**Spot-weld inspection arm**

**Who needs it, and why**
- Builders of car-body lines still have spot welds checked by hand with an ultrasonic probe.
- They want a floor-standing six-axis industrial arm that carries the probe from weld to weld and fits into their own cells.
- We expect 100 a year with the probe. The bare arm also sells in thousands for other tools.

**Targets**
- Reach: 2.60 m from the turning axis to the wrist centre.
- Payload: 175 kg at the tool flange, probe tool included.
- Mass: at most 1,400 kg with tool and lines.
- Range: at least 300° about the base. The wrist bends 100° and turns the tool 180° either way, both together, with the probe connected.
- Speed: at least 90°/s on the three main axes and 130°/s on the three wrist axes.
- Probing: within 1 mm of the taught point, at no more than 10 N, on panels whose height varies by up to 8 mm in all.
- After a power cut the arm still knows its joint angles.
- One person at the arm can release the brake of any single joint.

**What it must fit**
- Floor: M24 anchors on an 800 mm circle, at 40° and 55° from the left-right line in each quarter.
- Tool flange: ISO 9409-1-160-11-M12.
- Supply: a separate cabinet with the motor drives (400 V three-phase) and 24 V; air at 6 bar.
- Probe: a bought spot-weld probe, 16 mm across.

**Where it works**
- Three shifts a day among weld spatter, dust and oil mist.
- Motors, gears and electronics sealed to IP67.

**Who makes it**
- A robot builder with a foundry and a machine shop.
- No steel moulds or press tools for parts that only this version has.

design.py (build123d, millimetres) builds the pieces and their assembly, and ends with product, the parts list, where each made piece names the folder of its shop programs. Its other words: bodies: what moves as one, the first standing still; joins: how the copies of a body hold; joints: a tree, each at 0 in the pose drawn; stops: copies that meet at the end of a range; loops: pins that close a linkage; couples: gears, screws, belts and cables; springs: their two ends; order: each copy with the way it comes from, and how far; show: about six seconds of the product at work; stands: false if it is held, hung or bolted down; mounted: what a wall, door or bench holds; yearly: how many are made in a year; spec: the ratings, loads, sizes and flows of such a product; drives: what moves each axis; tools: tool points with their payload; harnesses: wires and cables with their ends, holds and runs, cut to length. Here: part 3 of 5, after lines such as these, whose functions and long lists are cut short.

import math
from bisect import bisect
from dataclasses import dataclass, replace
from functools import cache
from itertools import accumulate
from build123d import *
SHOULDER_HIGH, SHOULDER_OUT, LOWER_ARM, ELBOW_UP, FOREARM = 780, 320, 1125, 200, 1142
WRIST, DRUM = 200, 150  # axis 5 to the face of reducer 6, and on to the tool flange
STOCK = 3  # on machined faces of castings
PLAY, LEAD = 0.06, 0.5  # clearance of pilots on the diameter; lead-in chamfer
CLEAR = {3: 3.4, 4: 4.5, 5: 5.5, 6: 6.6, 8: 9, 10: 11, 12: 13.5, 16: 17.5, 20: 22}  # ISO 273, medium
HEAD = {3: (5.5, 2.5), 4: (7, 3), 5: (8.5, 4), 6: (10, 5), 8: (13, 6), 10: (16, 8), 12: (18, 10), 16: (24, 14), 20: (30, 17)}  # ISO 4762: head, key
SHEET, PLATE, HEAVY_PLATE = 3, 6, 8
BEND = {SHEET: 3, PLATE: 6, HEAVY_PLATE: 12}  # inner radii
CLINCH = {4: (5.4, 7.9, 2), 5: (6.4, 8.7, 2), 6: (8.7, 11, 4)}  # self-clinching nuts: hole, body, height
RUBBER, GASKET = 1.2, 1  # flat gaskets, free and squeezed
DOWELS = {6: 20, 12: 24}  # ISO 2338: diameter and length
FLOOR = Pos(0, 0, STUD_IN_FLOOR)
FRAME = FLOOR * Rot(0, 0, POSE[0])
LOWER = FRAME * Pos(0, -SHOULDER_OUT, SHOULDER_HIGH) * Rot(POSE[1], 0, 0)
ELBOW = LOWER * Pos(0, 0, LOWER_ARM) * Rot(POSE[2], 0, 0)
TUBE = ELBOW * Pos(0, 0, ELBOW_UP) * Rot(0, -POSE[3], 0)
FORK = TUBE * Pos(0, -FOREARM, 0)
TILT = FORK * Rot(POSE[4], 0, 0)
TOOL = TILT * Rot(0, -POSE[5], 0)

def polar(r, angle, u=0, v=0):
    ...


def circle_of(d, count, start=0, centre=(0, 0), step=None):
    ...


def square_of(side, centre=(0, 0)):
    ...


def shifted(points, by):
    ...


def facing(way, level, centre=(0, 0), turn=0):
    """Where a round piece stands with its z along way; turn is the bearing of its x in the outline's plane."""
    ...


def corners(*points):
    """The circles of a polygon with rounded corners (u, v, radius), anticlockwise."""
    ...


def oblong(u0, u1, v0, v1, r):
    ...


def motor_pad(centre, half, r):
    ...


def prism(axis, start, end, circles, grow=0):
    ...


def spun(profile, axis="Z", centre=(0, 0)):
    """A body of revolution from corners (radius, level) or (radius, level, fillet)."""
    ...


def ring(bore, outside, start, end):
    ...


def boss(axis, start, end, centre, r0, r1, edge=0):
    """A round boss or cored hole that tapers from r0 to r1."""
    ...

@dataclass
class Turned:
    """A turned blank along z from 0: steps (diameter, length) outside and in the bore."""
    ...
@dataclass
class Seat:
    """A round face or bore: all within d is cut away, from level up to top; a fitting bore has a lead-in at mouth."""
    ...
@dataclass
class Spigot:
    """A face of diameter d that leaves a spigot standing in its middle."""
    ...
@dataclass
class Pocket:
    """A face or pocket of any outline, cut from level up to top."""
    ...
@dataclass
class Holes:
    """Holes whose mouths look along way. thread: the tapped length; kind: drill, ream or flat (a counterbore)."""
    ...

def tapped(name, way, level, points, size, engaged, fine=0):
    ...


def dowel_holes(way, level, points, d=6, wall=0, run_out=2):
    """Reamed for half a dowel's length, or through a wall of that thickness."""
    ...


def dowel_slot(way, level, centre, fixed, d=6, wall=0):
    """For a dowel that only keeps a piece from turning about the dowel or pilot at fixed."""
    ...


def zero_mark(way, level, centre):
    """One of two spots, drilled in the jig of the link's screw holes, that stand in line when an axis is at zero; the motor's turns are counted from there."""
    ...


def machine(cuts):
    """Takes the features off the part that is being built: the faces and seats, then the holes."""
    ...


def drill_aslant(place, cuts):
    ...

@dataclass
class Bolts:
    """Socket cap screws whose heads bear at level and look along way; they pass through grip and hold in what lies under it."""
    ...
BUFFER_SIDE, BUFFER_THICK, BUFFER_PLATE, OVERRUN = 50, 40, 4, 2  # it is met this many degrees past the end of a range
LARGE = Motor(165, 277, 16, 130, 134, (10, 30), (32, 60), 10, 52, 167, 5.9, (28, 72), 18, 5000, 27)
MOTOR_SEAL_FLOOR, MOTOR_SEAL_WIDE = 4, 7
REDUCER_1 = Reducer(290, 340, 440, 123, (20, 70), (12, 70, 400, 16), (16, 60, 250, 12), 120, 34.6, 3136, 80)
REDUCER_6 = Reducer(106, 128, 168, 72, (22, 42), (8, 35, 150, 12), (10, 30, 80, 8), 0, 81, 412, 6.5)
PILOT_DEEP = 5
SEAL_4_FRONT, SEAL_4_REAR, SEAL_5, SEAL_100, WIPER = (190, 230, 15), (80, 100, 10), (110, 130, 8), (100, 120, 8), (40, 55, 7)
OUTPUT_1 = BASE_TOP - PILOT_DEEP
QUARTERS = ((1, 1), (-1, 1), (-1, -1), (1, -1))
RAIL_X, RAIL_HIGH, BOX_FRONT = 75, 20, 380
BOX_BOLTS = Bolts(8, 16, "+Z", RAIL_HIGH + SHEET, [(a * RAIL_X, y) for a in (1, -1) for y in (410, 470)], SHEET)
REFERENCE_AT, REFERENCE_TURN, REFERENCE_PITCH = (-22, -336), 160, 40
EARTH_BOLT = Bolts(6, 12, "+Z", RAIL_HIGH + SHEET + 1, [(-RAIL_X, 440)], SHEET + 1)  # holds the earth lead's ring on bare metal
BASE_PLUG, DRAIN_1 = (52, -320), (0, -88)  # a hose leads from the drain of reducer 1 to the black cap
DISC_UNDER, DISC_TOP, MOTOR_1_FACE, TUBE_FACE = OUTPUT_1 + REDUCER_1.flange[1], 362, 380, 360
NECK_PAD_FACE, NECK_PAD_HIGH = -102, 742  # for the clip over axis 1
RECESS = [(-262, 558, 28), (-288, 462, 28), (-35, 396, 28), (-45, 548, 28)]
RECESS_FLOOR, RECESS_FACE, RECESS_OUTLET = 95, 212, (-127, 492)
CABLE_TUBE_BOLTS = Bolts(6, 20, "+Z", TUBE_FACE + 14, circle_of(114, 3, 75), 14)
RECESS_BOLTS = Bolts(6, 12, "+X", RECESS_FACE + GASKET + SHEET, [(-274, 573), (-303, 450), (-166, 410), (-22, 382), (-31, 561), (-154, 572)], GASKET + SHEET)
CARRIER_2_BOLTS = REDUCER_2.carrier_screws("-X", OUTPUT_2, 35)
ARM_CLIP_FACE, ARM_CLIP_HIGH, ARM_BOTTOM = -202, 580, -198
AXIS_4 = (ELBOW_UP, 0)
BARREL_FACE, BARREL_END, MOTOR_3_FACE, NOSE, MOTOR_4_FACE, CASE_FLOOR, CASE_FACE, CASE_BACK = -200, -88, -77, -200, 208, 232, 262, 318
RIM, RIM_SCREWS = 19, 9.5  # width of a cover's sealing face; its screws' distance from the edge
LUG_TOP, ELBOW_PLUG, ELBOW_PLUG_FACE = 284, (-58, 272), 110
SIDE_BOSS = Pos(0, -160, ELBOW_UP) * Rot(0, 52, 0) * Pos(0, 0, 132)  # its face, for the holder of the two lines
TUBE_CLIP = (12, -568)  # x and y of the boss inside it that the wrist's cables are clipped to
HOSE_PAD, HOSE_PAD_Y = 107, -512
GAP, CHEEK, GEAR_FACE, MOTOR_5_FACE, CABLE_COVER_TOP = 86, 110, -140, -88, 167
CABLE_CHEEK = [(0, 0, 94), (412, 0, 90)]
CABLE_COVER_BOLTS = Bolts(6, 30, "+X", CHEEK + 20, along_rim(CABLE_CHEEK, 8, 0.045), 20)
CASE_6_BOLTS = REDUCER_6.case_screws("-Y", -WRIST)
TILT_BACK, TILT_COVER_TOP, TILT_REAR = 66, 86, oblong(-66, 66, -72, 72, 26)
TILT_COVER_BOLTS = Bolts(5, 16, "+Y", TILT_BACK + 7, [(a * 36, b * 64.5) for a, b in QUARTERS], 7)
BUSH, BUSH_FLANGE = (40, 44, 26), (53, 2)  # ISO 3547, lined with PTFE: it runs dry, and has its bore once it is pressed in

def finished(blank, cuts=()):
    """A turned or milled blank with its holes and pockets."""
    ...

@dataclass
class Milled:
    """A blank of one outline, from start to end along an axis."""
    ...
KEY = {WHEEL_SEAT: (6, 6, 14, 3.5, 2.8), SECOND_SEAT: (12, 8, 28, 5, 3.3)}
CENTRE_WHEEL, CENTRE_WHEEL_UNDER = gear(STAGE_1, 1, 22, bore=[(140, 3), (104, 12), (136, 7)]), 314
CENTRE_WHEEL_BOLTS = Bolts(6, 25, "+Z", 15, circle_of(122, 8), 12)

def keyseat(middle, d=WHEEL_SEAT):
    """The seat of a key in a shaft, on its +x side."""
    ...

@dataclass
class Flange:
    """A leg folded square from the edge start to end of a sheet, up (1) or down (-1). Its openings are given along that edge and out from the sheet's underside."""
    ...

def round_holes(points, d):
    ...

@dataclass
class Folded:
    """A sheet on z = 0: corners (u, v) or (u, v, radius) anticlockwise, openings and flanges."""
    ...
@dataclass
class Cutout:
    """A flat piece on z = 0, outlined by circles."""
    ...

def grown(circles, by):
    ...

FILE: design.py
FOLD, BOX = SHEET + BEND[SHEET], FLOOR * Pos(0, 0, RAIL_HIGH)
BOX_HALF, BOX_BACK, BOX_HIGH, BOX_CORNER = 288, 563, 150, (250, 500)
SOCKET_HIGH, SOCKETS_X, AIR_X, POWER_WINDOW = 62, (-85, 85), 135, (82, 36)
HOOD_BOLTS = Bolts(5, 10, "+Y", BOX_BACK, [(BOX_HIGH - 22, x) for x in (-200, 0, 200)], SHEET)
POWER_BOLTS = Bolts(4, 12, "+Y", BOX_BACK - SHEET + 5, [(SOCKET_HIGH + a * 16, b * 51.5) for a, b in QUARTERS], 5)  # heavy-duty housing, size 16B
TRAY_FRONT, TRAY_BACK = BOX_HALF - 4, BOX_CORNER[0] - 5
BOX_TRAY = Folded(
    [(-TRAY_FRONT, BOX_FRONT + FOLD), (TRAY_FRONT, BOX_FRONT + FOLD), (TRAY_FRONT, BOX_CORNER[1] - 3, 3), (TRAY_BACK, BOX_BACK - SHEET - FOLD), (-TRAY_BACK, BOX_BACK - SHEET - FOLD), (-TRAY_FRONT, BOX_CORNER[1] - 3, 3)],
    round_holes(BOX_BOLTS.points, CLEAR[8]) + round_holes(EARTH_BOLT.points, CLEAR[6]),
    [Flange((-TRAY_FRONT, BOX_FRONT + FOLD), (TRAY_FRONT, BOX_FRONT + FOLD), BOX_HIGH, 1, [oblong(TRAY_FRONT - 60, TRAY_FRONT + 60, 22, 105, 12)]),
     Flange((TRAY_BACK, BOX_BACK - SHEET - FOLD), (-TRAY_BACK, BOX_BACK - SHEET - FOLD), BOX_HIGH - 4, 1,
            [oblong(TRAY_BACK - POWER_WINDOW[0] / 2, TRAY_BACK + POWER_WINDOW[0] / 2, SOCKET_HIGH - POWER_WINDOW[1] / 2, SOCKET_HIGH + POWER_WINDOW[1] / 2, 3),
             *round_holes([(TRAY_BACK - x, SOCKET_HIGH) for x in SOCKETS_X], 25.4), *round_holes([(TRAY_BACK - AIR_X, SOCKET_HIGH)], 14.4)])])
HOOD_TOP = [(BOX_HALF - FOLD, BOX_FRONT), (BOX_HALF - FOLD, BOX_CORNER[1] - 2), (BOX_CORNER[0] - 3, BOX_BACK - FOLD)]
HOOD_TOP += [(-x, y) for x, y in HOOD_TOP[::-1]]


def hood_flange(k, high, openings=()):
    a, b = Vector(HOOD_TOP[k]), Vector(HOOD_TOP[k + 1])
    relief = (b - a).normalized() * 2
    return Flange(tuple(a + relief)[:2], tuple(b - relief)[:2], high, -1, openings)


BOX_HOOD = Folded(HOOD_TOP, [], [hood_flange(2, 34, round_holes([(HOOD_TOP[2][0] - 2 - x, BOX_HIGH - z) for z, x in HOOD_BOLTS.points], CLEAR[5])), *(hood_flange(k, BOX_HIGH + 6) for k in (1, 3, 0, 4))])
REFERENCE_LONG, REFERENCE_HALF = 545, 35
REFERENCE_BRACKET = Folded(
    [(-20, -REFERENCE_HALF, 8), (REFERENCE_LONG, -REFERENCE_HALF, 20), (REFERENCE_LONG, REFERENCE_HALF + 2), (440, REFERENCE_HALF + 2), (440, REFERENCE_HALF), (-20, REFERENCE_HALF, 8)],
    [*round_holes([(0, 0), (REFERENCE_PITCH, 0)], CLEAR[12]), *([(x, -y, 12), (x, y, 12)] for x, y in ((120, 3), (175, 5), (235, 8), (300, 9))), *round_holes([(370, 0), (440, -8)], 22)],
    [Flange((REFERENCE_LONG, REFERENCE_HALF + 2), (440, REFERENCE_HALF + 2), 100, -1)], HEAVY_PLATE)
TALL, SHORT, BRACKET_HALF, BRACKET_FEET = 95, 28, 20, [(-24, -10), (-24, 10)]  # the cable brackets; the first two are the heights of their clips
BRACKET_FOOT = [(-38, -BRACKET_HALF, 4), (-BEND[PLATE], -BRACKET_HALF), (-BEND[PLATE], BRACKET_HALF), (-38, BRACKET_HALF, 4)]
BRACKET = {high: Folded(BRACKET_FOOT, round_holes(BRACKET_FEET, CLEAR[6]), [Flange(*BRACKET_FOOT[1:3], high + 12)], PLATE) for high in (TALL, SHORT)}
SECOND_CLIP = 59  # a tall bracket takes one at this height too
BRACKET_CUTS = {high: [Holes("clip thread", "+X", PLATE, [(0, z) for z in (high, SECOND_CLIP) if z <= high], 6, 12, 9)] for high in BRACKET}
DRESS_Y, DRESS_EDGE, DRESS_COUPLING, DRESS_HOLDER = -36, BARREL_END + PLATE + BEND[PLATE], (152, 125), (20, 154)
LINE_HIGH, LINE_APART = 26, {"air": -18, "process": 18}  # where a holder carries the two lines
DRESS = ELBOW * facing("+Y", DRESS_Y, turn=90)
DRESS_PLATE_BOLTS = Bolts(6, 12, "+X", BARREL_END + PLATE, [(-62, -118), (-62, -138)], PLATE)
DRESS_FOOT, DRESS_RIB, DRESS_LIP = ((DRESS_EDGE, 148), (DRESS_EDGE, 108)), ((-42, 216), (-66, 160)), ((22, 234), (-18, 234))  # the edges that are folded forward
DRESS_TAB = [(138, 190, 6), (176, 190, 16), (176, 230, 16)]  # its slots take the ties of a user's lines
DRESS_PLATE = Folded(
    [DRESS_FOOT[1], (DRESS_EDGE + 8, 108, 2), (DRESS_EDGE + 16, 118, 6), (48, 118, 6), (58, 104, 6), (118, 104, 6), (128, 96, 6), (182, 96, 22), (182, 154, 22), (138, 158, 6), *DRESS_TAB,
     (22, 230), *DRESS_LIP, (-18, 228), (-34, 226, 2), *DRESS_RIB, (-66, 148, 2), DRESS_FOOT[0]],
    [*round_holes([DRESS_COUPLING], 25.4), *round_holes([(76, 124), (58, 172)], 14), *([(x - 6, 210, 9), (x + 6, 210, 9)] for x in (106, 152))],
    [Flange(*DRESS_FOOT, 40, -1, round_holes([(DRESS_FOOT[0][1] + z, DRESS_Y - y) for y, z in DRESS_PLATE_BOLTS.points], CLEAR[6])), Flange(*DRESS_RIB, 30, -1),
     Flange(*DRESS_LIP, 42, -1, round_holes([(DRESS_LIP[0][0] - DRESS_HOLDER[0] - LINE_APART["air"], LINE_HIGH)], 14.4))], PLATE)
DRESS_PLATE_CUTS = [Holes("holder thread", "+Z", PLATE, [DRESS_HOLDER], 6, 12, 9)]

# The boards in the frame's recess
BOARD, POST = 1.6, 10
MEASURING_AT, MEASURING_SIZE, MEASURING_HOLES = (-207, 500), (110, 84), [(a * 50, b * 37) for a, b in QUARTERS]
PANEL_AT, BRAKE_SIZE, BRAKE_HOLES, STANDOFF = (-80, 474), (48, 120), [(a * 19, b * 40) for a, b in QUARTERS], 14
BUTTONS = [(0, 17 * (2.5 - k)) for k in range(6)]
COVER_OUTSIDE = RECESS_FACE + GASKET + SHEET
MEASURING_BOLTS = Bolts(3, 6, "+X", RECESS_FLOOR + POST + BOARD, shifted(MEASURING_HOLES, MEASURING_AT), BOARD)
BRAKE_BOLTS = Bolts(3, 6, "-X", COVER_OUTSIDE - STANDOFF - BOARD, shifted(BRAKE_HOLES, PANEL_AT), BOARD)
PANEL_HOLES, PANEL_THICK = [(0, 60), (0, -60)], 3
SIGN_AT, SIGN = (-188, 500), oblong(-50, 50, -30, 30, 4)  # beside the buttons
PANEL_BOLTS = Bolts(4, 10, "+X", COVER_OUTSIDE + GASKET + PANEL_THICK, shifted(PANEL_HOLES, PANEL_AT), GASKET + PANEL_THICK)
BATTERY_AT, BATTERY_HOLES = (-82, 432), [(-36, 0), (36, 0)]
BATTERY_BOLTS = Bolts(4, 8, "+X", RECESS_FLOOR + 2, shifted(BATTERY_HOLES, BATTERY_AT), 2)
BOARD_COVER = Cutout(RECESS, [*round_holes(RECESS_BOLTS.points, CLEAR[6]), shifted([(0, -43, 8), (0, 43, 8)], PANEL_AT)], SHEET)
BOARD_COVER_CUTS = [Holes("standoff holes", "+Z", SHEET, BRAKE_BOLTS.points, 4.2, 5), Holes("nut holes", "+Z", SHEET, PANEL_BOLTS.points, CLINCH[4][0], 5)]
PANEL_MEMBRANE = Cutout([(0, -43, 30), (0, 43, 30)], round_holes(PANEL_HOLES, 4.3), RUBBER)  # seals the slot; the buttons are pressed through it
BOARD_GASKET = Cutout(RECESS, [*round_holes(RECESS_BOLTS.points, CLEAR[6]), grown(RECESS, -16)], RUBBER)
WRIST_GASKET = Cutout(CABLE_CHEEK, [*round_holes(CABLE_COVER_BOLTS.points, CLEAR[6]), grown(CABLE_CHEEK, 1 - RIM)], RUBBER)
TILT_GASKET = Cutout(TILT_REAR, [*round_holes(TILT_COVER_BOLTS.points, CLEAR[5]), motor_pad((0, 0), 57, 14)], RUBBER)


def box_tray_cuts():
    return [Holes("nut holes", b.way, b.level - b.grip, b.points, CLINCH[b.size][0], 5) for b in (HOOD_BOLTS, POWER_BOLTS, BRACKETS["box"].screws)]


def make_box_tray():
    return finished(BOX_TRAY, box_tray_cuts())


def make_box_hood():
    return finished(BOX_HOOD)


def make_reference_bracket():
    return finished(REFERENCE_BRACKET)


@cache
def make_tall_bracket():
    return finished(BRACKET[TALL], BRACKET_CUTS[TALL])


@cache
def make_short_bracket():
    return finished(BRACKET[SHORT], BRACKET_CUTS[SHORT])


def make_dress_plate():
    return finished(DRESS_PLATE, DRESS_PLATE_CUTS)


def make_board_cover():
    return finished(BOARD_COVER, BOARD_COVER_CUTS)


def make_board_gasket():
    return finished(BOARD_GASKET)


def make_panel_membrane():
    return finished(PANEL_MEMBRANE)


def make_wrist_gasket():
    return finished(WRIST_GASKET)


def make_tilt_gasket():
    return finished(TILT_GASKET)


def bare_board(size, holes):
    with BuildPart() as p:
        with BuildSketch():
            Rectangle(*size)
            with Locations(holes):
                Circle(1.6, mode=Mode.SUBTRACT)
        extrude(amount=BOARD)
    return p.part


def make_measuring_board():
    return bare_board(MEASURING_SIZE, MEASURING_HOLES)


def make_brake_board():
    return bare_board(BRAKE_SIZE, BRAKE_HOLES)


# ---------------------------------------------------------------- cable guides, and the button panel
CABLE_TUBE = Turned([(SEAL_100[0], 185), (126, CABLE_TUBE_BOLTS.grip)], [(88, 185 + CABLE_TUBE_BOLTS.grip)], SEAL_100[0])  # keeps the oil of gearbox 1 off the harness
GUIDE_TUBE_BOLTS = Bolts(5, 16, "+Y", CASE_BACK + 8, circle_of(112, 3, 60, AXIS_4), 8)
GUIDE_TUBE = Turned([(65, 140), (124, GUIDE_TUBE_BOLTS.grip)], [(58, 140 + GUIDE_TUBE_BOLTS.grip)])  # keeps the harness off the turning roll wheel
GUIDE_PLACE = ELBOW * facing("+Y", GUIDE_TUBE_BOLTS.level - GUIDE_TUBE.length, AXIS_4)


def cable_tube_cuts():
    top, bolts = CABLE_TUBE.length, CABLE_TUBE_BOLTS
    return [Holes("screw holes", "+Z", top, bolts.points, CLEAR[bolts.size], bolts.grip + 1)]


def guide_tube_cuts():
    top, bolts = GUIDE_TUBE.length, GUIDE_TUBE_BOLTS
    return [Holes("screw holes", "+Z", top, shifted(bolts.points, (-ELBOW_UP, 0)), CLEAR[bolts.size], bolts.grip + 1), tapped("bracket screws", "+Z", top, BRACKETS["guide"].screws.points, 6, bolts.grip)]


def make_cable_tube():
    return finished(CABLE_TUBE, cable_tube_cuts())


def make_guide_tube():
    return finished(GUIDE_TUBE, guide_tube_cuts())


def make_button_panel():
    with BuildPart() as p:
        with BuildSketch():
            SlotOverall(146, 60, rotation=90)
        extrude(amount=8)
        with BuildSketch(Plane.XY.offset(PANEL_THICK)):
            SlotOverall(134, 48, rotation=90)
        extrude(amount=8, mode=Mode.SUBTRACT)
        fillet(p.edges().group_by(Axis.Z)[-1], 2)
        with Locations(BUTTONS):
            Hole(7)
        with Locations(PANEL_HOLES):
            Hole(CLEAR[4] / 2)
    return p.part


@dataclass
class Clip:
    """A P-clip whose tab lies at level; its screw stands on the bearing toward from the bundle's centre."""
    link: Location
    d: float
    way: str
    level: float
    centre: tuple
    toward: float
    tabs: int = 1

    @property
    def place(self):
        return self.link * facing(self.way, self.level, self.centre, self.toward)

    @property
    def screw(self):
        return Bolts(6, 8 + 2 * self.tabs, self.way, self.level + float(self.way[0] + "1") * CLIP_TAB, [polar(clip_reach(self.d), self.toward, *self.centre)], CLIP_TAB * self.tabs)


@dataclass
class Bracket:
    link: Location
    way: str
    level: float
    corner: tuple
    turn: float
    high: float = TALL
    screw_long: float = 12

    @property
    def place(self):
        return self.link * facing(self.way, self.level, self.corner, self.turn)

    @property
    def screws(self):
        feet = [polar(v, self.turn + 90, *polar(u, self.turn, *self.corner)) for u, v in BRACKET_FEET]
        return Bolts(6, self.screw_long, self.way, self.level + float(self.way[0] + "1") * PLATE, feet, PLATE)

    def clip(self, d, toward, tabs=1, high=None):
        return Clip(self.place, d, "+X", PLATE + CLIP_TAB * (tabs - 1), polar(-clip_reach(d), toward, 0, high or self.high), toward, tabs)


def clip_reach(d):
    return d / 2 + 9


CLIP_TAB, CLIP_WALL = 2.2, 2.8
BRACKETS = {"frame": Bracket(FRAME, "+Z", DISC_TOP, (-170, -33), -90), "hub": Bracket(LOWER, "-X", CARRIER_2_BOLTS.level, (-12, 52), 20),
            "elbow": Bracket(ELBOW, "+X", BARREL_END, polar(152, -35), -35),
            "box": Bracket(BOX, "+Z", SHEET, (-24, BOX_FRONT + 28), 0, SHORT, 16), "neck": Bracket(FRAME, "+Y", NECK_PAD_FACE, (NECK_PAD_HIGH, -25), 90, screw_long=16),
            "guide": Bracket(GUIDE_PLACE, "+Z", GUIDE_TUBE.length, (17.5, 0), 180, SHORT)}
CLIPS = {"box": BRACKETS["box"].clip(33, -90), "neck": BRACKETS["neck"].clip(33, -90), "guide": BRACKETS["guide"].clip(17, 180), "tool guide": BRACKETS["guide"].clip(12, 0, 2),
         "tube": Clip(TUBE, 17, "-X", TUBE_CLIP[0], (TUBE_CLIP[1], 0), 90), "frame": BRACKETS["frame"].clip(29, -90), "hub": BRACKETS["hub"].clip(29, -90),
         "arm": Clip(LOWER, 29, "+X", ARM_CLIP_FACE, (0, ARM_CLIP_HIGH), 0), "elbow": BRACKETS["elbow"].clip(29, 0), "cheek": Clip(FORK, 12, "+X", CHEEK, (260, 0), 90),
         "nape": BRACKETS["neck"].clip(25, 90, high=SECOND_CLIP)}

# ---------------------------------------------------------------- dress pack
# Over the elbow a block and its cap clamp the fittings of the two lines by their waists. Each has its bore, its height, and its ends along x
LINE_BLOCK_X, LINE_Y, FITTING_WAIST = (-126, -100), -184, 30

LINE_FITTINGS = {"process": (22, 336, -186, -86), "air": (25, 376, -146, -56)}
LINE_BLOCK_BOLTS = Bolts(6, 20, "+Z", LUG_TOP + 10, [(sum(LINE_BLOCK_X) / 2, y) for y in (-146, -132)], 10)
LINE_CAP_BOLT = Bolts(6, 30, "-Y", LINE_Y - 18, [(sum(z for _, z, *_ in LINE_FITTINGS.values()) / 2, sum(LINE_BLOCK_X) / 2)], 18.5)


def line_seats(side):
    """The jaw of the block (1) or of the cap (-1), which stops half a millimetre short of the fittings' middle."""
    r = FITTING_WAIST / 2
    return [c for _, z, *_ in LINE_FITTINGS.values() for c in ((LINE_Y + 1.5 * side, z - r - 1.1, 1), (LINE_Y, z, -r), (LINE_Y + 1.5 * side, z + r + 1.1, 1))][::-side]


LINE_BLOCK = Milled("X", *LINE_BLOCK_X, [(LINE_Y + 3, LUG_TOP + 2, 2), (-126, LUG_TOP + 2, 2), (-126, LUG_TOP + 8, 2), (-154, LUG_TOP + 17, -7), (-169, 390, 8), (LINE_Y + 3, 396, 2), *line_seats(1)])
LINE_BLOCK_CUTS = [*LINE_BLOCK_BOLTS.clear("foot screws"), LINE_CAP_BOLT.tapped("cap screw")]
LINE_CAP = Milled("X", *LINE_BLOCK_X, [(LINE_Y - 3, 316, 2), *line_seats(-1), (LINE_Y - 3, 396, 2), (LINE_Y - 14, 390, 8), (LINE_Y - 14, 322, 8)])
LINE_CAP_CUTS = LINE_CAP_BOLT.clear("cap screw", 4)
BARREL_HOLDER = facing("+X", BARREL_END, (-120, -72), 130)  # keeps the lines off the lower arm
LINE_HOLDERS = {"side": ELBOW * SIDE_BOSS, "plate": DRESS * facing("-Z", 0, DRESS_HOLDER, 90), "barrel": ELBOW * BARREL_HOLDER}
LINE_HOLDER_BOLT = Bolts(6, 50, "+Z", 40, [(0, 0)], 40)


def make_line_block():
    return finished(LINE_BLOCK, LINE_BLOCK_CUTS)


def make_line_cap():
    return finished(LINE_CAP, LINE_CAP_CUTS)


HOSE, HOSE_HIGH, CLAMP_BORE, CLAMP_HALF, CLAMP_WIDE, CLAMP_EAR = 64, 68, 84, 64, 40, 12


@dataclass
class HoseClamp:
    link: Location
    level: float
    centre: tuple
    turn: float

    @property
    def place(self):
        """The middle of the hose, which runs along y."""
        return self.link * facing("+X", self.level + HOSE_HIGH, self.centre, self.turn)

    @property
    def screws(self):
        return Bolts(8, 100, "+X", self.level + HOSE_HIGH + CLAMP_EAR + 4, circle_of(2 * CLAMP_HALF - 20, 2, self.turn, self.centre), HOSE_HIGH + CLAMP_EAR + 4)


HOSE_CLAMPS = {"tube": HoseClamp(TUBE, HOSE_PAD, (HOSE_PAD_Y, 0), 90), "wrist": HoseClamp(FORK, CABLE_COVER_TOP + GASKET, (134, -2), 140)}
CLAMP_BOLTS = Bolts(8, 100, "+Z", CLAMP_EAR + 4, circle_of(2 * CLAMP_HALF - 20, 2), CLAMP_EAR + 4)
CLAMP_LIP = CLAMP_BORE / 2 + 1.1
HOSE_SADDLE = Milled("Y", -CLAMP_WIDE / 2, CLAMP_WIDE / 2, [(4 - HOSE_HIGH, 4 - CLAMP_HALF, 4), (-2.5, 2 - CLAMP_HALF, 2), (-1.5, -CLAMP_LIP, 1), (0, 0, -CLAMP_BORE / 2), (-1.5, CLAMP_LIP, 1), (-2.5, CLAMP_HALF - 2, 2), (4 - HOSE_HIGH, CLAMP_HALF - 4, 4)])
HOSE_SADDLE_CUTS = [Holes("screw holes", "+Z", 0, CLAMP_BOLTS.points, CLEAR[8], HOSE_HIGH + 1)]
HOSE_CAP = Milled("Y", -CLAMP_WIDE / 2, CLAMP_WIDE / 2, [(2.5, 2 - CLAMP_HALF, 2), (CLAMP_EAR + 2, 2 - CLAMP_HALF, 2), (0, 0, 57), (CLAMP_EAR + 2, CLAMP_HALF - 2, 2), (2.5, CLAMP_HALF - 2, 2), (1.5, CLAMP_LIP, 1), (0, 0, -CLAMP_BORE / 2), (1.5, -CLAMP_LIP, 1)])
SHELL_SCREW, SHELL_SUNK = Holes("set screw", "+Z", 57, [(0, 0)], 6, 20, 17), 2  # its tip stands this deep in a half shell, and keeps both from turning
HOSE_CAP_CUTS = [*CLAMP_BOLTS.clear("screw holes", 24), SHELL_SCREW]
CLAMP_PAD = Cutout([(-6, 0, CLAMP_HALF), (6, 0, CLAMP_HALF)], round_holes(CLAMP_BOLTS.points, CLEAR[8]), RUBBER)  # seals the screws' threads in the cable cover
HOSE_RIB = (HOSE - 4, 2.4)  # sleeve and bush are two half shells each, which are laid round the corrugated hose with their rib in a groove
HOSE_SLEEVE = Turned([(94, 8), (106, 14), (CLAMP_BORE, CLAMP_WIDE + 0.4), (106, 14), (94, 8)], [(HOSE, 41), HOSE_RIB, (HOSE, 41)])
HOSE_BUSH = Turned([(92, 3), (CLAMP_BORE, CLAMP_WIDE + 0.4), (92, 3)], [(HOSE, 22), HOSE_RIB, (HOSE, 22)])

# The drum ends in the tool flange, ISO 9409-1-160-11-M12: eleven threads and a 12 H7 pin hole on a 160 mm circle, and a 100 H7 pilot
DRUM_CORE, DRUM_TURN, TOOL_PILOT, TOOL_CIRCLE = 124, 20, 100, 160
DRUM_PLACE, HOSE_GUIDE_PLACE = (link * facing("-Y", PILOT_DEEP - WRIST, turn=90 - DRUM_TURN) for link in (TOOL, TILT))
FLANGE_DRUM = Turned([(200, 20), (DRUM_CORE, 117), (184, 18)], [(REDUCER_6.carrier, PILOT_DEEP), (50, 15), (98, 129), (TOOL_PILOT, 6)])
DRUM_BOLTS = REDUCER_6.carrier_screws("+Z", PILOT_DEEP, 15)
(FLANGE_PIN, *FLANGE_HOLES), (TOOL_PIN, *TOOL_HOLES) = (circle_of(TOOL_CIRCLE, 12, 90 - turn) for turn in (DRUM_TURN, 0))
# The hose ends in a guide that hangs over the drum on a bracket of the tilt housing, so that only axis 5 bends it. Its two lines go on in a braided loop,
# which winds either way onto the drum behind the guide, and reach the tool through the drum's bore
GUIDE_R, GUIDE_GAP, GUIDE_SWEEP, GUIDE_FLAT, HOSE_AT, LOOP_LANE = 144, 2, 108, 132, (88, 103), 32
GUIDE_INSIDE, DRUM_CLIP_TURN = DRUM_CORE / 2 + GUIDE_GAP, -90
HOSE_GUIDE = Milled("Z", 43, 133, [(GUIDE_INSIDE + 4.2, 4, 4), (GUIDE_R - 3.8, 4, 4), (0, 0, GUIDE_R), (*polar(GUIDE_R - 3.8, GUIDE_SWEEP), 4), (*polar(GUIDE_INSIDE + 4.3, GUIDE_SWEEP - 6), 4), (0, 0, -GUIDE_INSIDE)])
GUIDE_BOLTS = Bolts(8, 25, "+Y", GUIDE_FLAT + PLATE, [(58, 0), (90, 0)], PLATE)
GUIDE_FOOT, GUIDE_FOOT_TURNS, GUIDE_LEG_HALF = PILOT_DEEP - REDUCER_6.flange[0], (55, 85, 115), 30
GUIDE_FOOT_BOLTS = Bolts(8, 40, "+Z", GUIDE_FOOT + PLATE, [polar(REDUCER_6.case_bolts[2] / 2, a) for a in GUIDE_FOOT_TURNS], CASE_6_BOLTS.grip + PLATE)  # three of the screws of reducer 6
CLIPS["loop"] = Clip(HOSE_GUIDE_PLACE, 12, "-Y", GUIDE_FLAT, (LOOP_LANE, -15), 180)
GUIDE_FOLD = [(s * GUIDE_LEG_HALF, GUIDE_FLAT - BEND[PLATE]) for s in (1, -1)]
GUIDE_BRACKET = Folded(
    [(*polar(66, 130), 2), (*polar(79, 85), 64), (*polar(66, 40), 2), (*polar(90, 40), 6), (GUIDE_LEG_HALF, 108, 10), *GUIDE_FOLD, (-GUIDE_LEG_HALF, 108, 10), (*polar(90, 130), 6)],
    round_holes(GUIDE_FOOT_BOLTS.points, CLEAR[8]), [Flange(*GUIDE_FOLD, 120, 1, round_holes([(GUIDE_LEG_HALF - x, z - GUIDE_FOOT) for z, x in GUIDE_BOLTS.points], CLEAR[8]))], PLATE)
GUIDE_BRACKET_CUTS = [Holes("clip thread", "+Y", GUIDE_BOLTS.level, shifted(CLIPS["loop"].screw.points, (-GUIDE_FOOT, 0)), 6, 12, 9)]
CLIPS["drum"] = Clip(DRUM_PLACE, 12, "+Z", FLANGE_DRUM.outer[0][1], polar(73, DRUM_CLIP_TURN), DRUM_CLIP_TURN)
DRUM_SLOT = Pocket("cable slot", "-X", -30, -DRUM_CORE / 2 - 1, [(y, LOOP_LANE + 3, 11) for y in (-26, 26)])
FLANGE_DRUM_CUTS = [Holes("carrier screws", "-Z", PILOT_DEEP, DRUM_BOLTS.points, CLEAR[10], 16), Holes("tool screws", "+Z", FLANGE_DRUM.length, FLANGE_HOLES, 12, 26, 22),
                    Holes("clip thread", "-Z", 0, CLIPS["drum"].screw.points, 6, 25, 22), DRUM_SLOT,
                    dowel_holes("+Z", FLANGE_DRUM.length, [FLANGE_PIN], 12, FLANGE_DRUM.outer[-1][1]), zero_mark("-Z", 0, polar(92, -90 - DRUM_TURN))]
HOSE_SCREWS = [Holes("hose screw", way, level, [(HOSE_AT[1], 11)], 6, 19, 16) for way, level in (("+Z", HOSE_GUIDE.end), ("-Z", HOSE_GUIDE.start))]  # their tips stand in a groove of the hose
# Three wear rings are clipped into the hose's grooves: under the wrist's clamp, low in the loop, and before the guide.
# The hose alone carries them, and they swing with it about the mouth of the clamp or of the guide
WEAR_RING, LOOP_LOW = (92, 38), (245, -63, -225)
WEAR_RINGS = [HOSE_CLAMPS["wrist"].place * facing("+Y", 76), FORK * Pos(LOOP_LOW) * Rot(116, 0, 0), HOSE_GUIDE_PLACE * facing("-Y", -44, HOSE_AT)]
HOSE_MOUTHS = {"forearm": Location((HOSE_CLAMPS["wrist"].place * Pos(Y=HOSE_SLEEVE.length / 2)).position, FORK.orientation), "tilt": HOSE_GUIDE_PLACE * Pos(HOSE_AT[1], 0, HOSE_AT[0])}
CABLE_CHANNEL = [(*polar(HOSE_AT[1], 30), 23), (0, 0, 125.8), (*polar(HOSE_AT[1], 66), 23), (0, 0, -79.8)]
HOSE_GUIDE_CUTS = [Pocket("cable channel", "+Z", HOSE_AT[0] - 1, HOSE_GUIDE.end, CABLE_CHANNEL), Pocket("cable channel", "-Z", HOSE_AT[0], HOSE_GUIDE.start, CABLE_CHANNEL),
                   Seat("hose socket", "-Y", 22, 0, HOSE, HOSE_AT, 0), Seat("cable way", "-Y", 46, 22, 32, (HOSE_AT[0], HOSE_AT[1] - 4)),
                   Pocket("seat of the bracket", "+Y", GUIDE_FLAT, GUIDE_R + 1, oblong(28, 112, -62, GUIDE_LEG_HALF + 2, 11)), GUIDE_BOLTS.tapped("bracket screws")]


@cache
def make_hose_saddle():
    return finished(HOSE_SADDLE, HOSE_SADDLE_CUTS)


@cache
def make_hose_cap():
    return finished(HOSE_CAP, HOSE_CAP_CUTS)


def half_shell_cuts(blank):
    return [Holes("seat of the set screw", "+X", CLAMP_BORE / 2, [(0, blank.length / 2)], 6.1, SHELL_SUNK)]


def half_shell(blank):
    with BuildPart() as p:
        add(blank.solid())
        split(bisect_by=Plane.YZ)
        machine(half_shell_cuts(blank))
    return p.part


@cache
def make_hose_sleeve():
    return half_shell(HOSE_SLEEVE)


@cache
def make_hose_bush():
    return half_shell(HOSE_BUSH)


@cache
def make_wear_ring():
    d, wide = WEAR_RING
    return spun([(HOSE / 2 + 3, -wide / 2), (d / 2, -wide / 2, 9), (d / 2, wide / 2, 9), (HOSE / 2 + 3, wide / 2), (HOSE / 2, 0)])


def make_clamp_pad():
    return finished(CLAMP_PAD)


def make_flange_drum():
    return finished(FLANGE_DRUM, FLANGE_DRUM_CUTS)


def make_hose_guide():
    return finished(HOSE_GUIDE, HOSE_GUIDE_CUTS + HOSE_SCREWS)


def make_guide_bracket():
    return finished(GUIDE_BRACKET, GUIDE_BRACKET_CUTS)


# ---------------------------------------------------------------- probe tool; its adapter's z runs forward from the tool flange, its y up
ADAPTER = TOOL * facing("-Y", -WRIST - DRUM, turn=90)
CAGE_LONG, CAGE_HIGH, CAGE_HALF, BRIDGE_THICK = 144, 104, 55, 12
CAGE = corners(*[(s * x, s * y, r) for s in (1, -1) for x, y, r in ((CAGE_HALF, -CAGE_HIGH, 3), (96, -42, 110), (96, 42, 110), (CAGE_HALF, CAGE_HIGH, 3))])
CENTRING_RING = Turned([(TOOL_PILOT - PLAY, 11.8)], [(84, 11.8)])
REAR_PLATE, FRONT_PLATE = Milled("Z", 0, 20, CAGE), Milled("Z", CAGE_LONG - 16, CAGE_LONG, CAGE)
TOOL_BOLTS = Bolts(12, 25, "+Z", 9, TOOL_HOLES, 9)
BRIDGE = Milled("Y", CAGE_HIGH, CAGE_HIGH + BRIDGE_THICK, oblong(0, CAGE_LONG, -CAGE_HALF, CAGE_HALF, 3))
BRIDGE_BOLTS = Bolts(6, 16, "+Y", CAGE_HIGH + 5, [(z, x) for z in (10, CAGE_LONG - 8) for x in (-42, 16)], 5)
PULSER_BOLTS = Bolts(6, 16, "+Y", CAGE_HIGH + 5, [(98, -35), (98, 35)], 5)
BRIDGE_DOWELS, ARM_DOWEL = [(z, -13) for z, _ in BRIDGE_BOLTS.points[::2]], polar(74, 180)
BRIDGE_CUTS = [*replace(BRIDGE_BOLTS, points=BRIDGE_BOLTS.points + PULSER_BOLTS.points).clear("screw holes", BRIDGE_THICK - 5), dowel_holes("+Y", BRIDGE.end, BRIDGE_DOWELS, wall=BRIDGE_THICK)]
ARM_ROOT, ARM_PILOT = -WRIST - DRUM - CAGE_LONG, 120
PROBE_ARM_BOLTS = Bolts(8, 25, "-Y", ARM_ROOT - 12, [polar(74, a) for a in (56, 95, 150, 210, 265, 304)], 12)


def bridge_holes(plate):
    on = lambda points, s: [(z, s * x) for z, x in points if plate.start < z < plate.end]
    return [cut for way, s in (("+Y", 1), ("-Y", -1)) for cut in (tapped("bridge screws", way, s * CAGE_HIGH, on(BRIDGE_BOLTS.points, s), 6, 11), dowel_holes(way, s * CAGE_HIGH, on(BRIDGE_DOWELS, s), run_out=0))]


REAR_PLATE_CUTS = [Seat("bore", "+Z", -1, 20, 84), *TOOL_BOLTS.clear("flange screws", 11), Seat("pilot", "-Z", 6, 0, TOOL_PILOT, mouth=0), *bridge_holes(REAR_PLATE),
                   dowel_holes("-Z", 0, [TOOL_PIN], 12)]
FRONT_PLATE_CUTS = [Seat("pilot", "+Z", FRONT_PLATE.start - 1, CAGE_LONG, ARM_PILOT, mouth=CAGE_LONG), Holes("arm screws", "+Z", CAGE_LONG, [c[::-1] for c in PROBE_ARM_BOLTS.points], 8, 22, 19), *bridge_holes(FRONT_PLATE),
                    dowel_holes("+Z", CAGE_LONG, [ARM_DOWEL[::-1]], wall=FRONT_PLATE.end - FRONT_PLATE.start)]
ARM_NOSE, PROBE_LEAN = (-1008, -72), -15
HEAD_PLACE = Pos(0, *ARM_NOSE) * Rot(PROBE_LEAN, 0, 0)
PROBE_HEAD = TOOL * HEAD_PLACE
CYLINDER_Y, HOLDER_TOP, STROKE, PROBE_Y, PROBE_D, PROBE_TOP, PROBE_TIP = 8, -42, 10, -83, 16, -44, -150
PROBE_HOLDER = Milled("X", -12, 12, corners((-97, -90, 3), (-10, -93, 20), (58, -60, 30), (60, 30, 4), (50, 30, 4), (47, HOLDER_TOP, 7), (-30, HOLDER_TOP, 10), (-50, -50, 20), (-97, -50, 3)))
HOLDER_BOLT = Bolts(5, 30, "-Z", HOLDER_TOP - 22, [(0, CYLINDER_Y)], 22)
SET_SCREW_AT = (-70, 0)
SLIDE_Y, SLIDE_BUSH, SLIDE_PIN, SLIDE_SUNK = -15, (6, 12, 35), 90, 13  # a pin in a ball bush takes the probe's moment off the cylinder
PROBE_HOLDER_CUTS = [Holes("tie hole", "+X", 12, [(-26, -72)], 8, 25), Holes("probe bore", "+Z", -50, [(0, PROBE_Y)], PROBE_D, 46, kind="ream"),
                     Holes("set screw", "-Y", -97, [SET_SCREW_AT], 5, 12, 9), *HOLDER_BOLT.clear("rod screw", 26), Holes("pin bore", "+Z", HOLDER_TOP, [(0, SLIDE_Y)], SLIDE_BUSH[0] + 0.1, SLIDE_SUNK)]
# The camera hangs on a link between two like feet, one under the arm and one on its own back; two screws clamp the link when it is aimed
ARM_UNDER, FOOT_X, FOOT_LUG, FOOT_SCREW, LINK_LONG, LINK_TURN = -42, 32, 14, 15.5, 32, 222
CAMERA_PIVOTS = [(-550, ARM_UNDER - FOOT_LUG), polar(LINK_LONG, LINK_TURN, -550, ARM_UNDER - FOOT_LUG)]
CAMERA_X, CAMERA_SIZE = 12, (86, 36, 46)
CAMERA_PLACE = TOOL * Pos(CAMERA_X, CAMERA_PIVOTS[1][0] - FOOT_LUG, CAMERA_PIVOTS[1][1])  # the middle of its back
CAMERA_FOOT = Milled("X", -6, 6, [(-20, 1, 1), (20, 1, 1), (20, 4, 1), (12, 9, -4), (0, FOOT_LUG, 8), (-12, 9, -4), (-20, 4, 1)])
CAMERA_FEET = [TOOL * Pos(FOOT_X, *c) * Rot(turn, 0, 0) * Pos(0, 0, -FOOT_LUG) for c, turn in zip(CAMERA_PIVOTS, (180, -90))]
CAMERA_FOOT_BOLTS = Bolts(4, 12, "+Z", 5, [(0, s * FOOT_SCREW) for s in (1, -1)], 5)
CAMERA_FOOT_CUTS = [Holes("pivot thread", "+X", CAMERA_FOOT.end, [(0, FOOT_LUG)], 6, 17, 14), *CAMERA_FOOT_BOLTS.clear("screw holes")]
CAMERA_LINK, LINK_WASHER_THICK = Cutout([(0, 0, 9), (LINK_LONG, 0, 9)], [], PLATE), 1.6
CAMERA_LINK_CUTS = [Holes("pivot holes", "+Z", PLATE, [(0, 0), (LINK_LONG, 0)], CLEAR[6], PLATE + 1)]
CAMERA_LINK_BOLTS = Bolts(6, 16, "+X", FOOT_X + CAMERA_FOOT.end + PLATE + LINK_WASHER_THICK, CAMERA_PIVOTS, PLATE + LINK_WASHER_THICK)
CAMERA_THREADS = Holes("threads", "+Y", 0, [(s * FOOT_SCREW, FOOT_X - CAMERA_X) for s in (1, -1)], 4, 9, kind="flat")
NOSE_SCREWS = Holes("set screws", "+X", 13, [(CYLINDER_Y, 10), (SLIDE_Y, 10)], 5, 11, 9)  # they lock the cylinder and the ball bush
NOSE_STOCK = 0.4
NOSE_FACE = Pocket("seat of the cylinder", "-Z", 0, -2 * NOSE_STOCK, oblong(-26, 26, -40, 40, 11))
NOSE_CUTS = [Holes("cylinder thread", "-Z", 0, [(0, CYLINDER_Y)], 16, 68, 28, fine=1.5), Holes("bush bore", "-Z", 0, [(0, SLIDE_Y)], SLIDE_BUSH[1], 46),
             Holes("oil hole and vent of the slide", "-Y", -26, [(24, 0), (58, 0)], 5, 9), NOSE_SCREWS]


@cache
def probe_arm_casting():
    nose = lambda s, t, r: (*polar(t, PROBE_LEAN + 90, *polar(s, PROBE_LEAN, *ARM_NOSE)), r)
    side = corners((ARM_ROOT + 9, ARM_UNDER, 2), (ARM_ROOT + 9, 70, 2), (-795, 82, 20), nose(-26, 82, 6), nose(-26, -NOSE_STOCK, 3), nose(26, -NOSE_STOCK, 3), nose(26, 62, 6), (-712, ARM_UNDER, 40))
    plan = corners((-12, -1045, 1), (12, -1045, 1), (12.5, -975, 200), (46, ARM_ROOT - 4, 1), (-46, ARM_ROOT - 4, 1), (-12.5, -975, 200))
    inside = corners((ARM_ROOT + 20, ARM_UNDER + 10, 2), (ARM_ROOT + 20, 40, 2), (-560, 64, 20), (-795, 74, 14), (-1005, 8, 4), (-1005, -13, 4), (-712, ARM_UNDER + 10, 40))
    with BuildPart() as p:
        add(prism("X", -50, 50, side) & prism("Z", -100, 100, plan))
        add(spun([(0, ARM_ROOT + 4 + STOCK), (ARM_PILOT / 2 + STOCK, ARM_ROOT + 4 + STOCK), (ARM_PILOT / 2 + STOCK, ARM_ROOT + STOCK), (86, ARM_ROOT + STOCK), (86, ARM_ROOT - 12, 2), (0, ARM_ROOT - 12)], "Y"))
        add(prism("X", -50, 50, inside) & prism("Z", -100, 100, corners((-5, -1010, 1), (5, -1010, 1), (40, ARM_ROOT + 20, 1), (-40, ARM_ROOT + 20, 1))), mode=Mode.SUBTRACT)
        add(prism("Z", -46, 0, [(0, -925, 9), (0, -770, 16)]), mode=Mode.SUBTRACT)
        add(prism("Z", 50, 90, [(0, -700, 14), (0, -650, 14)]), mode=Mode.SUBTRACT)
    return p.part


def probe_arm_cuts():
    return [Seat("spigot face", "+Y", ARM_ROOT + 4, ARM_ROOT + 4 + 2 * STOCK, ARM_PILOT + 12), Spigot("flange face", "+Y", ARM_ROOT, ARM_ROOT + 4, 184, ARM_PILOT - PLAY),
            Holes("flange screws", "+Y", ARM_ROOT, PROBE_ARM_BOLTS.points, CLEAR[8], 13), tapped("camera screws", "-Z", ARM_UNDER, shifted(CAMERA_FOOT_BOLTS.points, (FOOT_X, CAMERA_PIVOTS[0][0])), 4, 11), Holes("camera cable", "+Y", ARM_ROOT + 4, [(-50, 14)], 12, 17),
            dowel_slot("+Y", ARM_ROOT, ARM_DOWEL, (0, 0), wall=PROBE_ARM_BOLTS.grip)]


def make_probe_arm():
    with BuildPart() as p:
        add(probe_arm_casting())
        machine(probe_arm_cuts())
        add(HEAD_PLACE * NOSE_FACE.solid(), mode=Mode.SUBTRACT)
        drill_aslant(HEAD_PLACE, NOSE_CUTS)
    return p.part


def make_centring_ring():
    return finished(CENTRING_RING)


def make_rear_plate():
    return finished(REAR_PLATE, REAR_PLATE_CUTS)


def make_front_plate():
    return finished(FRONT_PLATE, FRONT_PLATE_CUTS)


@cache
def make_bridge():
    return finished(BRIDGE, BRIDGE_CUTS)


@cache
def make_camera_foot():
    return finished(CAMERA_FOOT, CAMERA_FOOT_CUTS)


def make_camera_link():
    return finished(CAMERA_LINK, CAMERA_LINK_CUTS)


def make_probe_holder():
    return finished(PROBE_HOLDER, PROBE_HOLDER_CUTS)


# ---------------------------------------------------------------- bought: servo motors, their insides
def motor_sizes(m):
    """Bore of the housing, shaft at its bearings, outside of the bearings, their width, and where the end cover begins."""
    return 0.9 * m.side, m.shaft[0] + 3, 2 * m.shaft[0] + 6, round(0.06 * m.length), max(round(0.8 * m.length), m.sockets + 13)


def motor_sockets(m):
    """(across, along, diameter) of the power socket and of the resolver and brake socket."""
    return [(0, m.sockets - 18, 26), (0, m.sockets + 18, 15)] if m is LARGE else [(-11, m.sockets, 17), (11, m.sockets, 15)]


def draw_bolt(m):
    """The screw that draws a reducer's input gear onto the end of the motor's shaft."""
    return Bolts(*((12, 25) if m is LARGE else (5, 16)), "-Z", -m.shaft[1] - 10, [(0, 0)], 10)


def centre_thread(m):
    """DIN 332 D, in the end of a keyed shaft."""
    size = draw_bolt(m).size
    return Holes("thread", "-Z", -m.shaft[1], [(0, 0)], size, round(2.4 * size), kind="flat")


def motor_outline(m, channels=True):
    with BuildSketch() as outline:
        Rectangle(m.side, m.side)
        chamfer(outline.vertices(), 0.06 * m.side)
        if channels:
            reach = HEAD[m.screw[0]][0] / 2 + 3
            with Locations(square_of(m.bolts + 2 * reach)):
                RectangleRounded(4 * reach, 4 * reach, reach, mode=Mode.SUBTRACT)
    return outline.sketch


@cache
def make_motor_housing(m):
    bore, shaft, bearing, wide, cover = motor_sizes(m)
    with BuildPart() as p:
        extrude(motor_outline(m, False), m.flange)
        extrude(motor_outline(m), cover)
        add(spun([(0, -5), (m.pilot / 2 - LEAD, -5), ((m.pilot - PLAY) / 2, LEAD - 5), ((m.pilot - PLAY) / 2, 0), (0, 0)]))
        for pitch, long in ((0.38, 0.64), (0.63, 0.68)) if m is LARGE else ((0.5, 0.4),):  # grooves; on the large motor a rib stands between each two
            with Locations((0, 0, (0.08 + long / 2) * m.length)), PolarLocations(m.side / 2, 4), GridLocations(1, pitch * m.side, 1, 2):
                Box(4, 5, long * m.length, mode=Mode.SUBTRACT)
        add([boss("X", m.side / 2 - 1, m.side / 2 + 4, (y, z), d / 2, d / 2) for y, z, d in motor_sockets(m)])
        add([ring(0, bore, wide + 6, cover), ring(0, bearing, 6, wide + 6), ring(0, shaft + 1, -5, 6), ring(0, m.seal, -5, MOTOR_SEAL_FLOOR), ring(m.pilot + 6, m.pilot + 14, 0, 2.4)], mode=Mode.SUBTRACT)
        machine([Holes("screw holes", "+Z", m.flange, square_of(m.bolts), CLEAR[m.screw[0]], m.flange)])
    return p.part


@cache
def make_motor_cover(m):
    bore, *_, cover = motor_sizes(m)
    with BuildPart() as p:
        extrude(Pos(0, 0, cover) * motor_outline(m), m.length - cover)
        chamfer(p.edges().group_by(Axis.Z)[0], 1)
        fillet(p.edges().group_by(Axis.Z)[-1], 4)
        add(ring(0, bore, cover, m.length - 5), mode=Mode.SUBTRACT)
    return p.part


@cache
def make_motor_stator(m):
    r, n = motor_sizes(m)[0] / 2, m.length
    return spun([(0.71 * r, 0.16 * n), (0.75 * r, 0.16 * n), (0.75 * r, 0.12 * n, 3), (0.95 * r, 0.12 * n, 3), (0.95 * r, 0.16 * n), (r, 0.16 * n),
                 (r, 0.54 * n), (0.95 * r, 0.54 * n), (0.95 * r, 0.58 * n, 3), (0.75 * r, 0.58 * n, 3), (0.75 * r, 0.54 * n), (0.71 * r, 0.54 * n)])


@cache
def make_motor_rotor(m):
    bore, shaft, _, wide, _ = motor_sizes(m)
    (d, out), n = m.shaft, m.length
    with BuildPart() as p:
        add([ring(0, d, -out, 0), ring(0, shaft, -min(12, out / 3), 0.88 * n), ring(0, shaft + 6, wide + 6, 0.6 * n), ring(0, 0.7 * bore, 0.16 * n, 0.54 * n), ring(0, shaft + 14, 0.8 * n, 0.86 * n)])
        add([ring(shaft + 10, 0.56 * bore, a * n, b * n) for a, b in ((0.16, 0.31), (0.39, 0.54))], mode=Mode.SUBTRACT)
        if m.key:
            with Locations((0, 0, 3 - out)):
                Box(d / 2 + 0.3 * m.key, m.key, out / 2, align=(Align.MIN, Align.CENTER, Align.MIN))
            machine([centre_thread(m)])
        else:
            add(ring(0, 14, -out, 26 - out), mode=Mode.SUBTRACT)
    return p.part


@cache
def make_motor_bearing(m):
    _, shaft, bearing, wide, _ = motor_sizes(m)
    return finished(Turned([(bearing, wide)], [(shaft + PLAY, wide)]))


@cache
def make_motor_brake(m):
    bore, shaft, bearing, wide, _ = motor_sizes(m)
    with BuildPart() as p:
        with Locations((0, 0, 0.6 * m.length)):
            add(Turned([(bore, wide + 3), (0.8 * bore, 4), (0.92 * bore, 0.18 * m.length - wide - 7)], [(bearing, wide), (shaft + 1, 0.18 * m.length - wide)]).solid())
    return p.part


@cache
def make_motor_resolver(m):
    shaft = motor_sizes(m)[1]
    return ring(shaft + 15, shaft + 42, 0.78 * m.length, 0.87 * m.length)


@cache
def make_motor_seal(m):
    return make_seal((motor_sizes(m)[1], m.seal, MOTOR_SEAL_WIDE))


@cache
def make_motor_o_ring(m):
    """At its free size: the flange squeezes its 3 mm cord into the 2.4 mm groove."""
    with BuildPart() as p:
        with Locations((0, 0, 0.9)):
            Torus(m.pilot / 2 + 4.5, 1.5)
    return p.part


# ---------------------------------------------------------------- bought: cycloidal reducers, without their teeth and lobes
def reducer_sizes(g):
    """Bore of the case, bore of its pin ring, the cranks' circle, their gears and their shafts."""
    crank_circle = (g.carrier + g.bore) / 2 if g.bore else 0.52 * g.carrier
    return g.carrier + 0.55 * (g.body - g.carrier), g.carrier + 0.3 * (g.body - g.carrier), crank_circle, 64 if g.bore else 0.28 * g.carrier, 0.09 * g.carrier


@cache
def make_reducer_case(g):
    bore, pins, *_ = reducer_sizes(g)
    n, (size, _, circle, count) = g.length, g.case_bolts
    with BuildPart() as p:
        with Locations((0, 0, 6)):
            add(Turned([(g.body - PLAY, g.flange[0] - 6), (g.rim, g.flange[1] - g.flange[0]), (g.body - PLAY, n - g.flange[1])], [(bore, 0.34 * n - 6), (pins, 0.28 * n), (bore, 0.38 * n)]).solid())
        machine([Holes("screw holes", "+Z", g.flange[1], circle_of(circle, count, 180 / count), CLEAR[size], g.flange[1] - g.flange[0], kind="flat")])
    return p.part


def carrier_threads(g):
    size, _, circle, count = g.carrier_bolts
    return Holes("threads", "-Z", 0, circle_of(circle, count, 180 / count), size, round(1.8 * size), kind="flat")


# Reducer 1 drains from its bore, just over the cable tube's seal, to the hose's fitting in its carrier
DRAIN_BORE, DRAIN_HIGH = 7, 15
DRAIN_PORT = [Holes("drain port", "-Z", 0, [DRAIN_1], DRAIN_BORE, DRAIN_HIGH + 5), Holes("drain way", "+Y", 0, [(DRAIN_HIGH, DRAIN_1[0])], DRAIN_BORE + 1, -DRAIN_1[1])]


@cache
def make_reducer_carrier(g):
    _, _, circle, _, crank = reducer_sizes(g)
    n = g.length
    with BuildPart() as p:
        add([Turned([(g.carrier - PLAY, 0.34 * n)], [(g.bore, 0.34 * n)]).solid(), ring(g.bore or 0.27 * g.carrier, g.carrier - PLAY, 0.62 * n, 0.78 * n)])
        add([ring(g.carrier - 6, g.carrier + 6, a, b) for a, b in ((0.185 * n, 0.2 * n - PLAY), (0.76 * n + PLAY, 0.78 * n))])  # shoulders of the main bearings
        add([boss("Z", 0.3 * n, 0.7 * n, c, crank, crank) for c in circle_of(circle, 3, 60)])
        add([boss("Z", 0.29 * n, 0.8 * n, c, crank / 2, crank / 2) for c in circle_of(circle, 3)], mode=Mode.SUBTRACT)
        machine([carrier_threads(g)])
        if g is REDUCER_1:
            machine(DRAIN_PORT)
    return p.part


@cache
def make_reducer_disc(g):
    _, pins, circle, _, crank = reducer_sizes(g)
    with BuildPart() as p:
        with BuildSketch():
            with Locations((0, 1)):
                Circle(pins / 2 - 1.5)
            Circle(max(g.bore / 2 + 2, 0.14 * g.carrier), mode=Mode.SUBTRACT)
            for start, r in ((0, crank / 2), (60, crank + 1.5)):
                with Locations(circle_of(circle, 3, start)):
                    Circle(r, mode=Mode.SUBTRACT)
        extrude(amount=0.065 * g.length, both=True)
    return p.part


@cache
def make_reducer_crank(g):
    *_, wheel, crank = reducer_sizes(g)
    return finished(Turned([(crank, 0.53 * g.length), (wheel, 0.12 * g.length)]))


@cache
def make_reducer_bearing(g):
    return finished(Turned([(reducer_sizes(g)[0], 0.14 * g.length)], [(g.carrier, 0.14 * g.length)]))


@cache
def make_reducer_seal(g):
    return make_seal((g.carrier, reducer_sizes(g)[0], 0.08 * g.length))


HUB_THREADS = Holes("threads", "+Z", CENTRE_WHEEL_UNDER + 3 - OUTPUT_1, CENTRE_WHEEL_BOLTS.points, 6, 16, kind="flat")


def make_reducer_input(g, m=None):
    """The input gear: keyed on the shaft of motor m and drawn in its place, or hollow and tapped for the centre wheel."""
    _, _, circle, wheel, _ = reducer_sizes(g)
    with BuildPart() as p:
        if m:
            (d, out), bolt = m.shaft, draw_bolt(m)
            with Locations((0, 0, bolt.level)):
                add(Turned([(circle - wheel - 0.6, bolt.grip + out - 13)], [(CLEAR[bolt.size], bolt.grip), (d + 0.02, out - 13)]).solid())
            Box(d / 2 + 0.33 * m.key, m.key, out, align=(Align.MIN, Align.CENTER, Align.MAX), mode=Mode.SUBTRACT)
        else:
            add([ring(104, g.bore + 3, 0.59 * g.length, 0.62 * g.length - 0.1), ring(104, g.bore - PLAY, 0.6 * g.length, 0.8 * g.length), ring(104, 140 - PLAY, 0.78 * g.length + 0.1, HUB_THREADS.level)])
            machine([HUB_THREADS])
    return p.part


# ---------------------------------------------------------------- bought: standard parts
@cache
def make_bearing_ring(size, outer, kind="ball"):
    """One ring of a ball, crossed roller, taper roller, spherical or NJ roller bearing. The rolling elements go with the inner one, but in the last with the outer."""
    bore, outside, wide = size
    mid, wall = (bore + outside) / 4, (outside - bore) / 2
    race = {"ball": [(-0.12, 0), (-0.12, 0.26), (0.2, 0.36), (0.26, 0.5), (0.2, 0.64), (-0.12, 0.74), (-0.12, 1)], "roller": [(-0.14, 0), (-0.14, 0.18), (-0.26, 0.18), (-0.26, 1)],
            "crossed": [(0, 0), (0, 0.2), (0.24, 0.5), (0, 0.8), (0, 1)], "taper": [(-0.02, 0), (0.3, 1)], "sphere": [(-0.2, 0), (0.05, 0.25), (0.12, 0.5), (0.05, 0.75), (-0.2, 1)]}[kind]
    if outer and kind == "roller":
        race = [(0.16, 0), (0.16, 0.184), (-0.26, 0.184), (-0.26, 0.816), (0.16, 0.816), (0.16, 1)]
    edge, inset = (outside / 2, 2.5 * (kind == "sphere")) if outer else (bore / 2, 0)
    track = [(mid + r * wall + 0.05 * outer + inset * 0.42 * (z in (0, 1)), min(max(z * wide, inset), wide - inset)) for r, z in race]
    return spun([(edge, inset), *track, (edge, wide - inset)])


@cache
def make_seal(size):
    """DIN 3760 A at its free size: the lip is smaller than the shaft, the jacket larger than the bore."""
    bore, outside, wide = size
    r, wall, lip, jacket = bore / 2, (outside - bore) / 2, bore / 2 - 0.6, outside / 2 + 0.2
    return spun([(r + 0.15 * wall, 0), (jacket, 0), (jacket, wide), (r + 0.75 * wall, wide), (r + 0.75 * wall, 0.3 * wide), (r + 0.35 * wall, 0.3 * wide), (r + 0.3 * wall, 0.9 * wide), (lip, 0.85 * wide), (lip, 0.65 * wide)])


def hexagon(across, start, end):
    return Solid.extrude(Face(Wire.make_polygon([(*polar(across / math.sqrt(3), 60 * k), start) for k in range(6)])), (0, 0, end - start))


@cache
def make_screw(size, length):
    head, key = HEAD[size]
    with BuildPart() as p:
        add(spun([(0, -length), (size / 2 - 0.4, -length), (size / 2, 0.4 - length), (size / 2, 0), (head / 2, 0), (head / 2, 0.9 * size), (head / 2 - 0.1 * size, size), (0, size)]))
        add(hexagon(key, 0.45 * size, size), mode=Mode.SUBTRACT)
    return p.part


@cache
def make_nut(size, across, high):
    with BuildPart() as p:
        add(hexagon(across, 0, high))
        Hole(size / 2)
    return p.part


@cache
def make_lock_nut():
    with BuildPart() as p:
        add([hexagon(30, 0, 18), boss("Z", 18, 24, (0, 0), 14.1, 12)])
        Hole(10)
    return p.part


@cache
def make_clinch_nut(size):
    shank, body, high = CLINCH[size]
    return spun([(size / 2, -0.9), (shank / 2, -0.9), (shank / 2, 0), (body / 2, 0), (body / 2, high), (size / 2, high)])


@cache
def make_set_screw(size, length):
    return ring(0, size, -length, 0) - hexagon(size / 2, -size / 2, 0)


@cache
def make_key(d):
    seat = keyseat(0, d)
    return prism("X", seat.level, seat.level + KEY[d][1], seat.outline)


@cache
def make_buffer():
    with BuildPart() as p:
        with BuildSketch():
            RectangleRounded(BUFFER_SIDE, BUFFER_SIDE, 4)
        extrude(amount=BUFFER_THICK)
        fillet(p.edges().group_by(Axis.Z)[-1], 3)
        with Locations((0, 0, BUFFER_THICK)):
            CounterBoreHole(CLEAR[8] / 2, HEAD[8][0] / 2 + 1, BUFFER_THICK - BUFFER_PLATE)
    return p.part


@cache
def make_dowel(d):
    with BuildPart() as p:
        Cylinder(d / 2, DOWELS[d], align=(Align.CENTER, Align.CENTER, Align.MIN))
        chamfer(p.edges().filter_by(GeomType.CIRCLE), d / 10)
    return p.part


@cache
def make_bush():
    (bore, outside, long), (flange, thick) = BUSH, BUSH_FLANGE
    return spun([(bore / 2, thick - long), (outside / 2 - 0.4, thick - long), (outside / 2, thick + 1 - long), (outside / 2, 0), (flange / 2, 0), (flange / 2, thick), (bore / 2, thick, 0.9 * thick)])


@cache
def make_cap():
    return spun([(0, -14), (10, -14), (10, 0), (20, 0), (20, 20, 8), (0, 20)]) - hexagon(10, 13, 20)


@cache
def make_oil_plug():
    return spun([(0, -14), (10, -14), (10, 0), (12.5, 0), (12.5, 4, 1), (0, 4)]) - hexagon(10, -3.5, 4)


FLOOR_STUD, FLOOR_WASHER = Turned([(24, 110)]), 4


@cache
def make_floor_stud():
    return finished(FLOOR_STUD)


@cache
def make_floor_washer():
    return ring(25, 44, 0, FLOOR_WASHER)


@cache
def make_clip(d):
    with BuildPart() as p:
        add(boss("Y", -7.5, 7.5, (d / 2 + CLIP_WALL, 0), d / 2 + CLIP_WALL - 0.05, d / 2 + CLIP_WALL - 0.05))
        add(prism("Z", 0, CLIP_TAB, corners((0, -7.4, 0.5), (clip_reach(d) + 8, -7.4, 6), (clip_reach(d) + 8, 7.4, 6), (0, 7.4, 0.5))))
        add([boss("Y", -8, 8, (d / 2 + CLIP_WALL, 0), d / 2, d / 2), boss("Z", 0, CLIP_TAB, (clip_reach(d), 0), 3.2, 3.2)], mode=Mode.SUBTRACT)
    return p.part


@cache
def make_bulkhead(thread, collar, out):
    """A socket or air coupling whose collar bears on z = 0 and whose thread passes the sheet toward -z."""
    return spun([(0, -16), (thread / 2, -16), (thread / 2, 0), (collar / 2, 0), (collar / 2, 6, 1), (thread / 2, 6), (thread / 2, out, 1), (0, out)])


def make_drain_nipple():
    with BuildPart() as p:
        add(make_bulkhead(20, 23, 16))
        Hole(DRAIN_BORE / 2)
    return p.part


def make_process_coupling():
    return spun([(0, -16), (12.5, -16), (12.5, 0), (27, 0), (27, 18, 3), (19, 18), (19, 30, 2), (0, 30)])


AIR_PORT = (24, 0, 22)


def make_air_elbow():
    with BuildPart() as p:
        add([make_bulkhead(14, 26, 16), boss("Z", 5, 34, (0, 0), 12, 12, 8), boss("X", 0, AIR_PORT[0], AIR_PORT[1:], 9, 9, 1)])
    return p.part


def make_line_fitting(line):
    """A conduit fitting along z, with a union nut at each end."""
    (bore, _, start, end), (left, right) = LINE_FITTINGS[line], LINE_BLOCK_X
    with BuildPart() as p:
        add([ring(0, FITTING_WAIST, start, end), ring(0, FITTING_WAIST + 3, start + 14, left - 0.2), ring(0, FITTING_WAIST + 3, right + 0.2, end - 11)])
        add([hexagon(32, start + 1, start + 11), hexagon(32, end - 10, end - 1)])
        Hole(bore / 2)
    return p.part
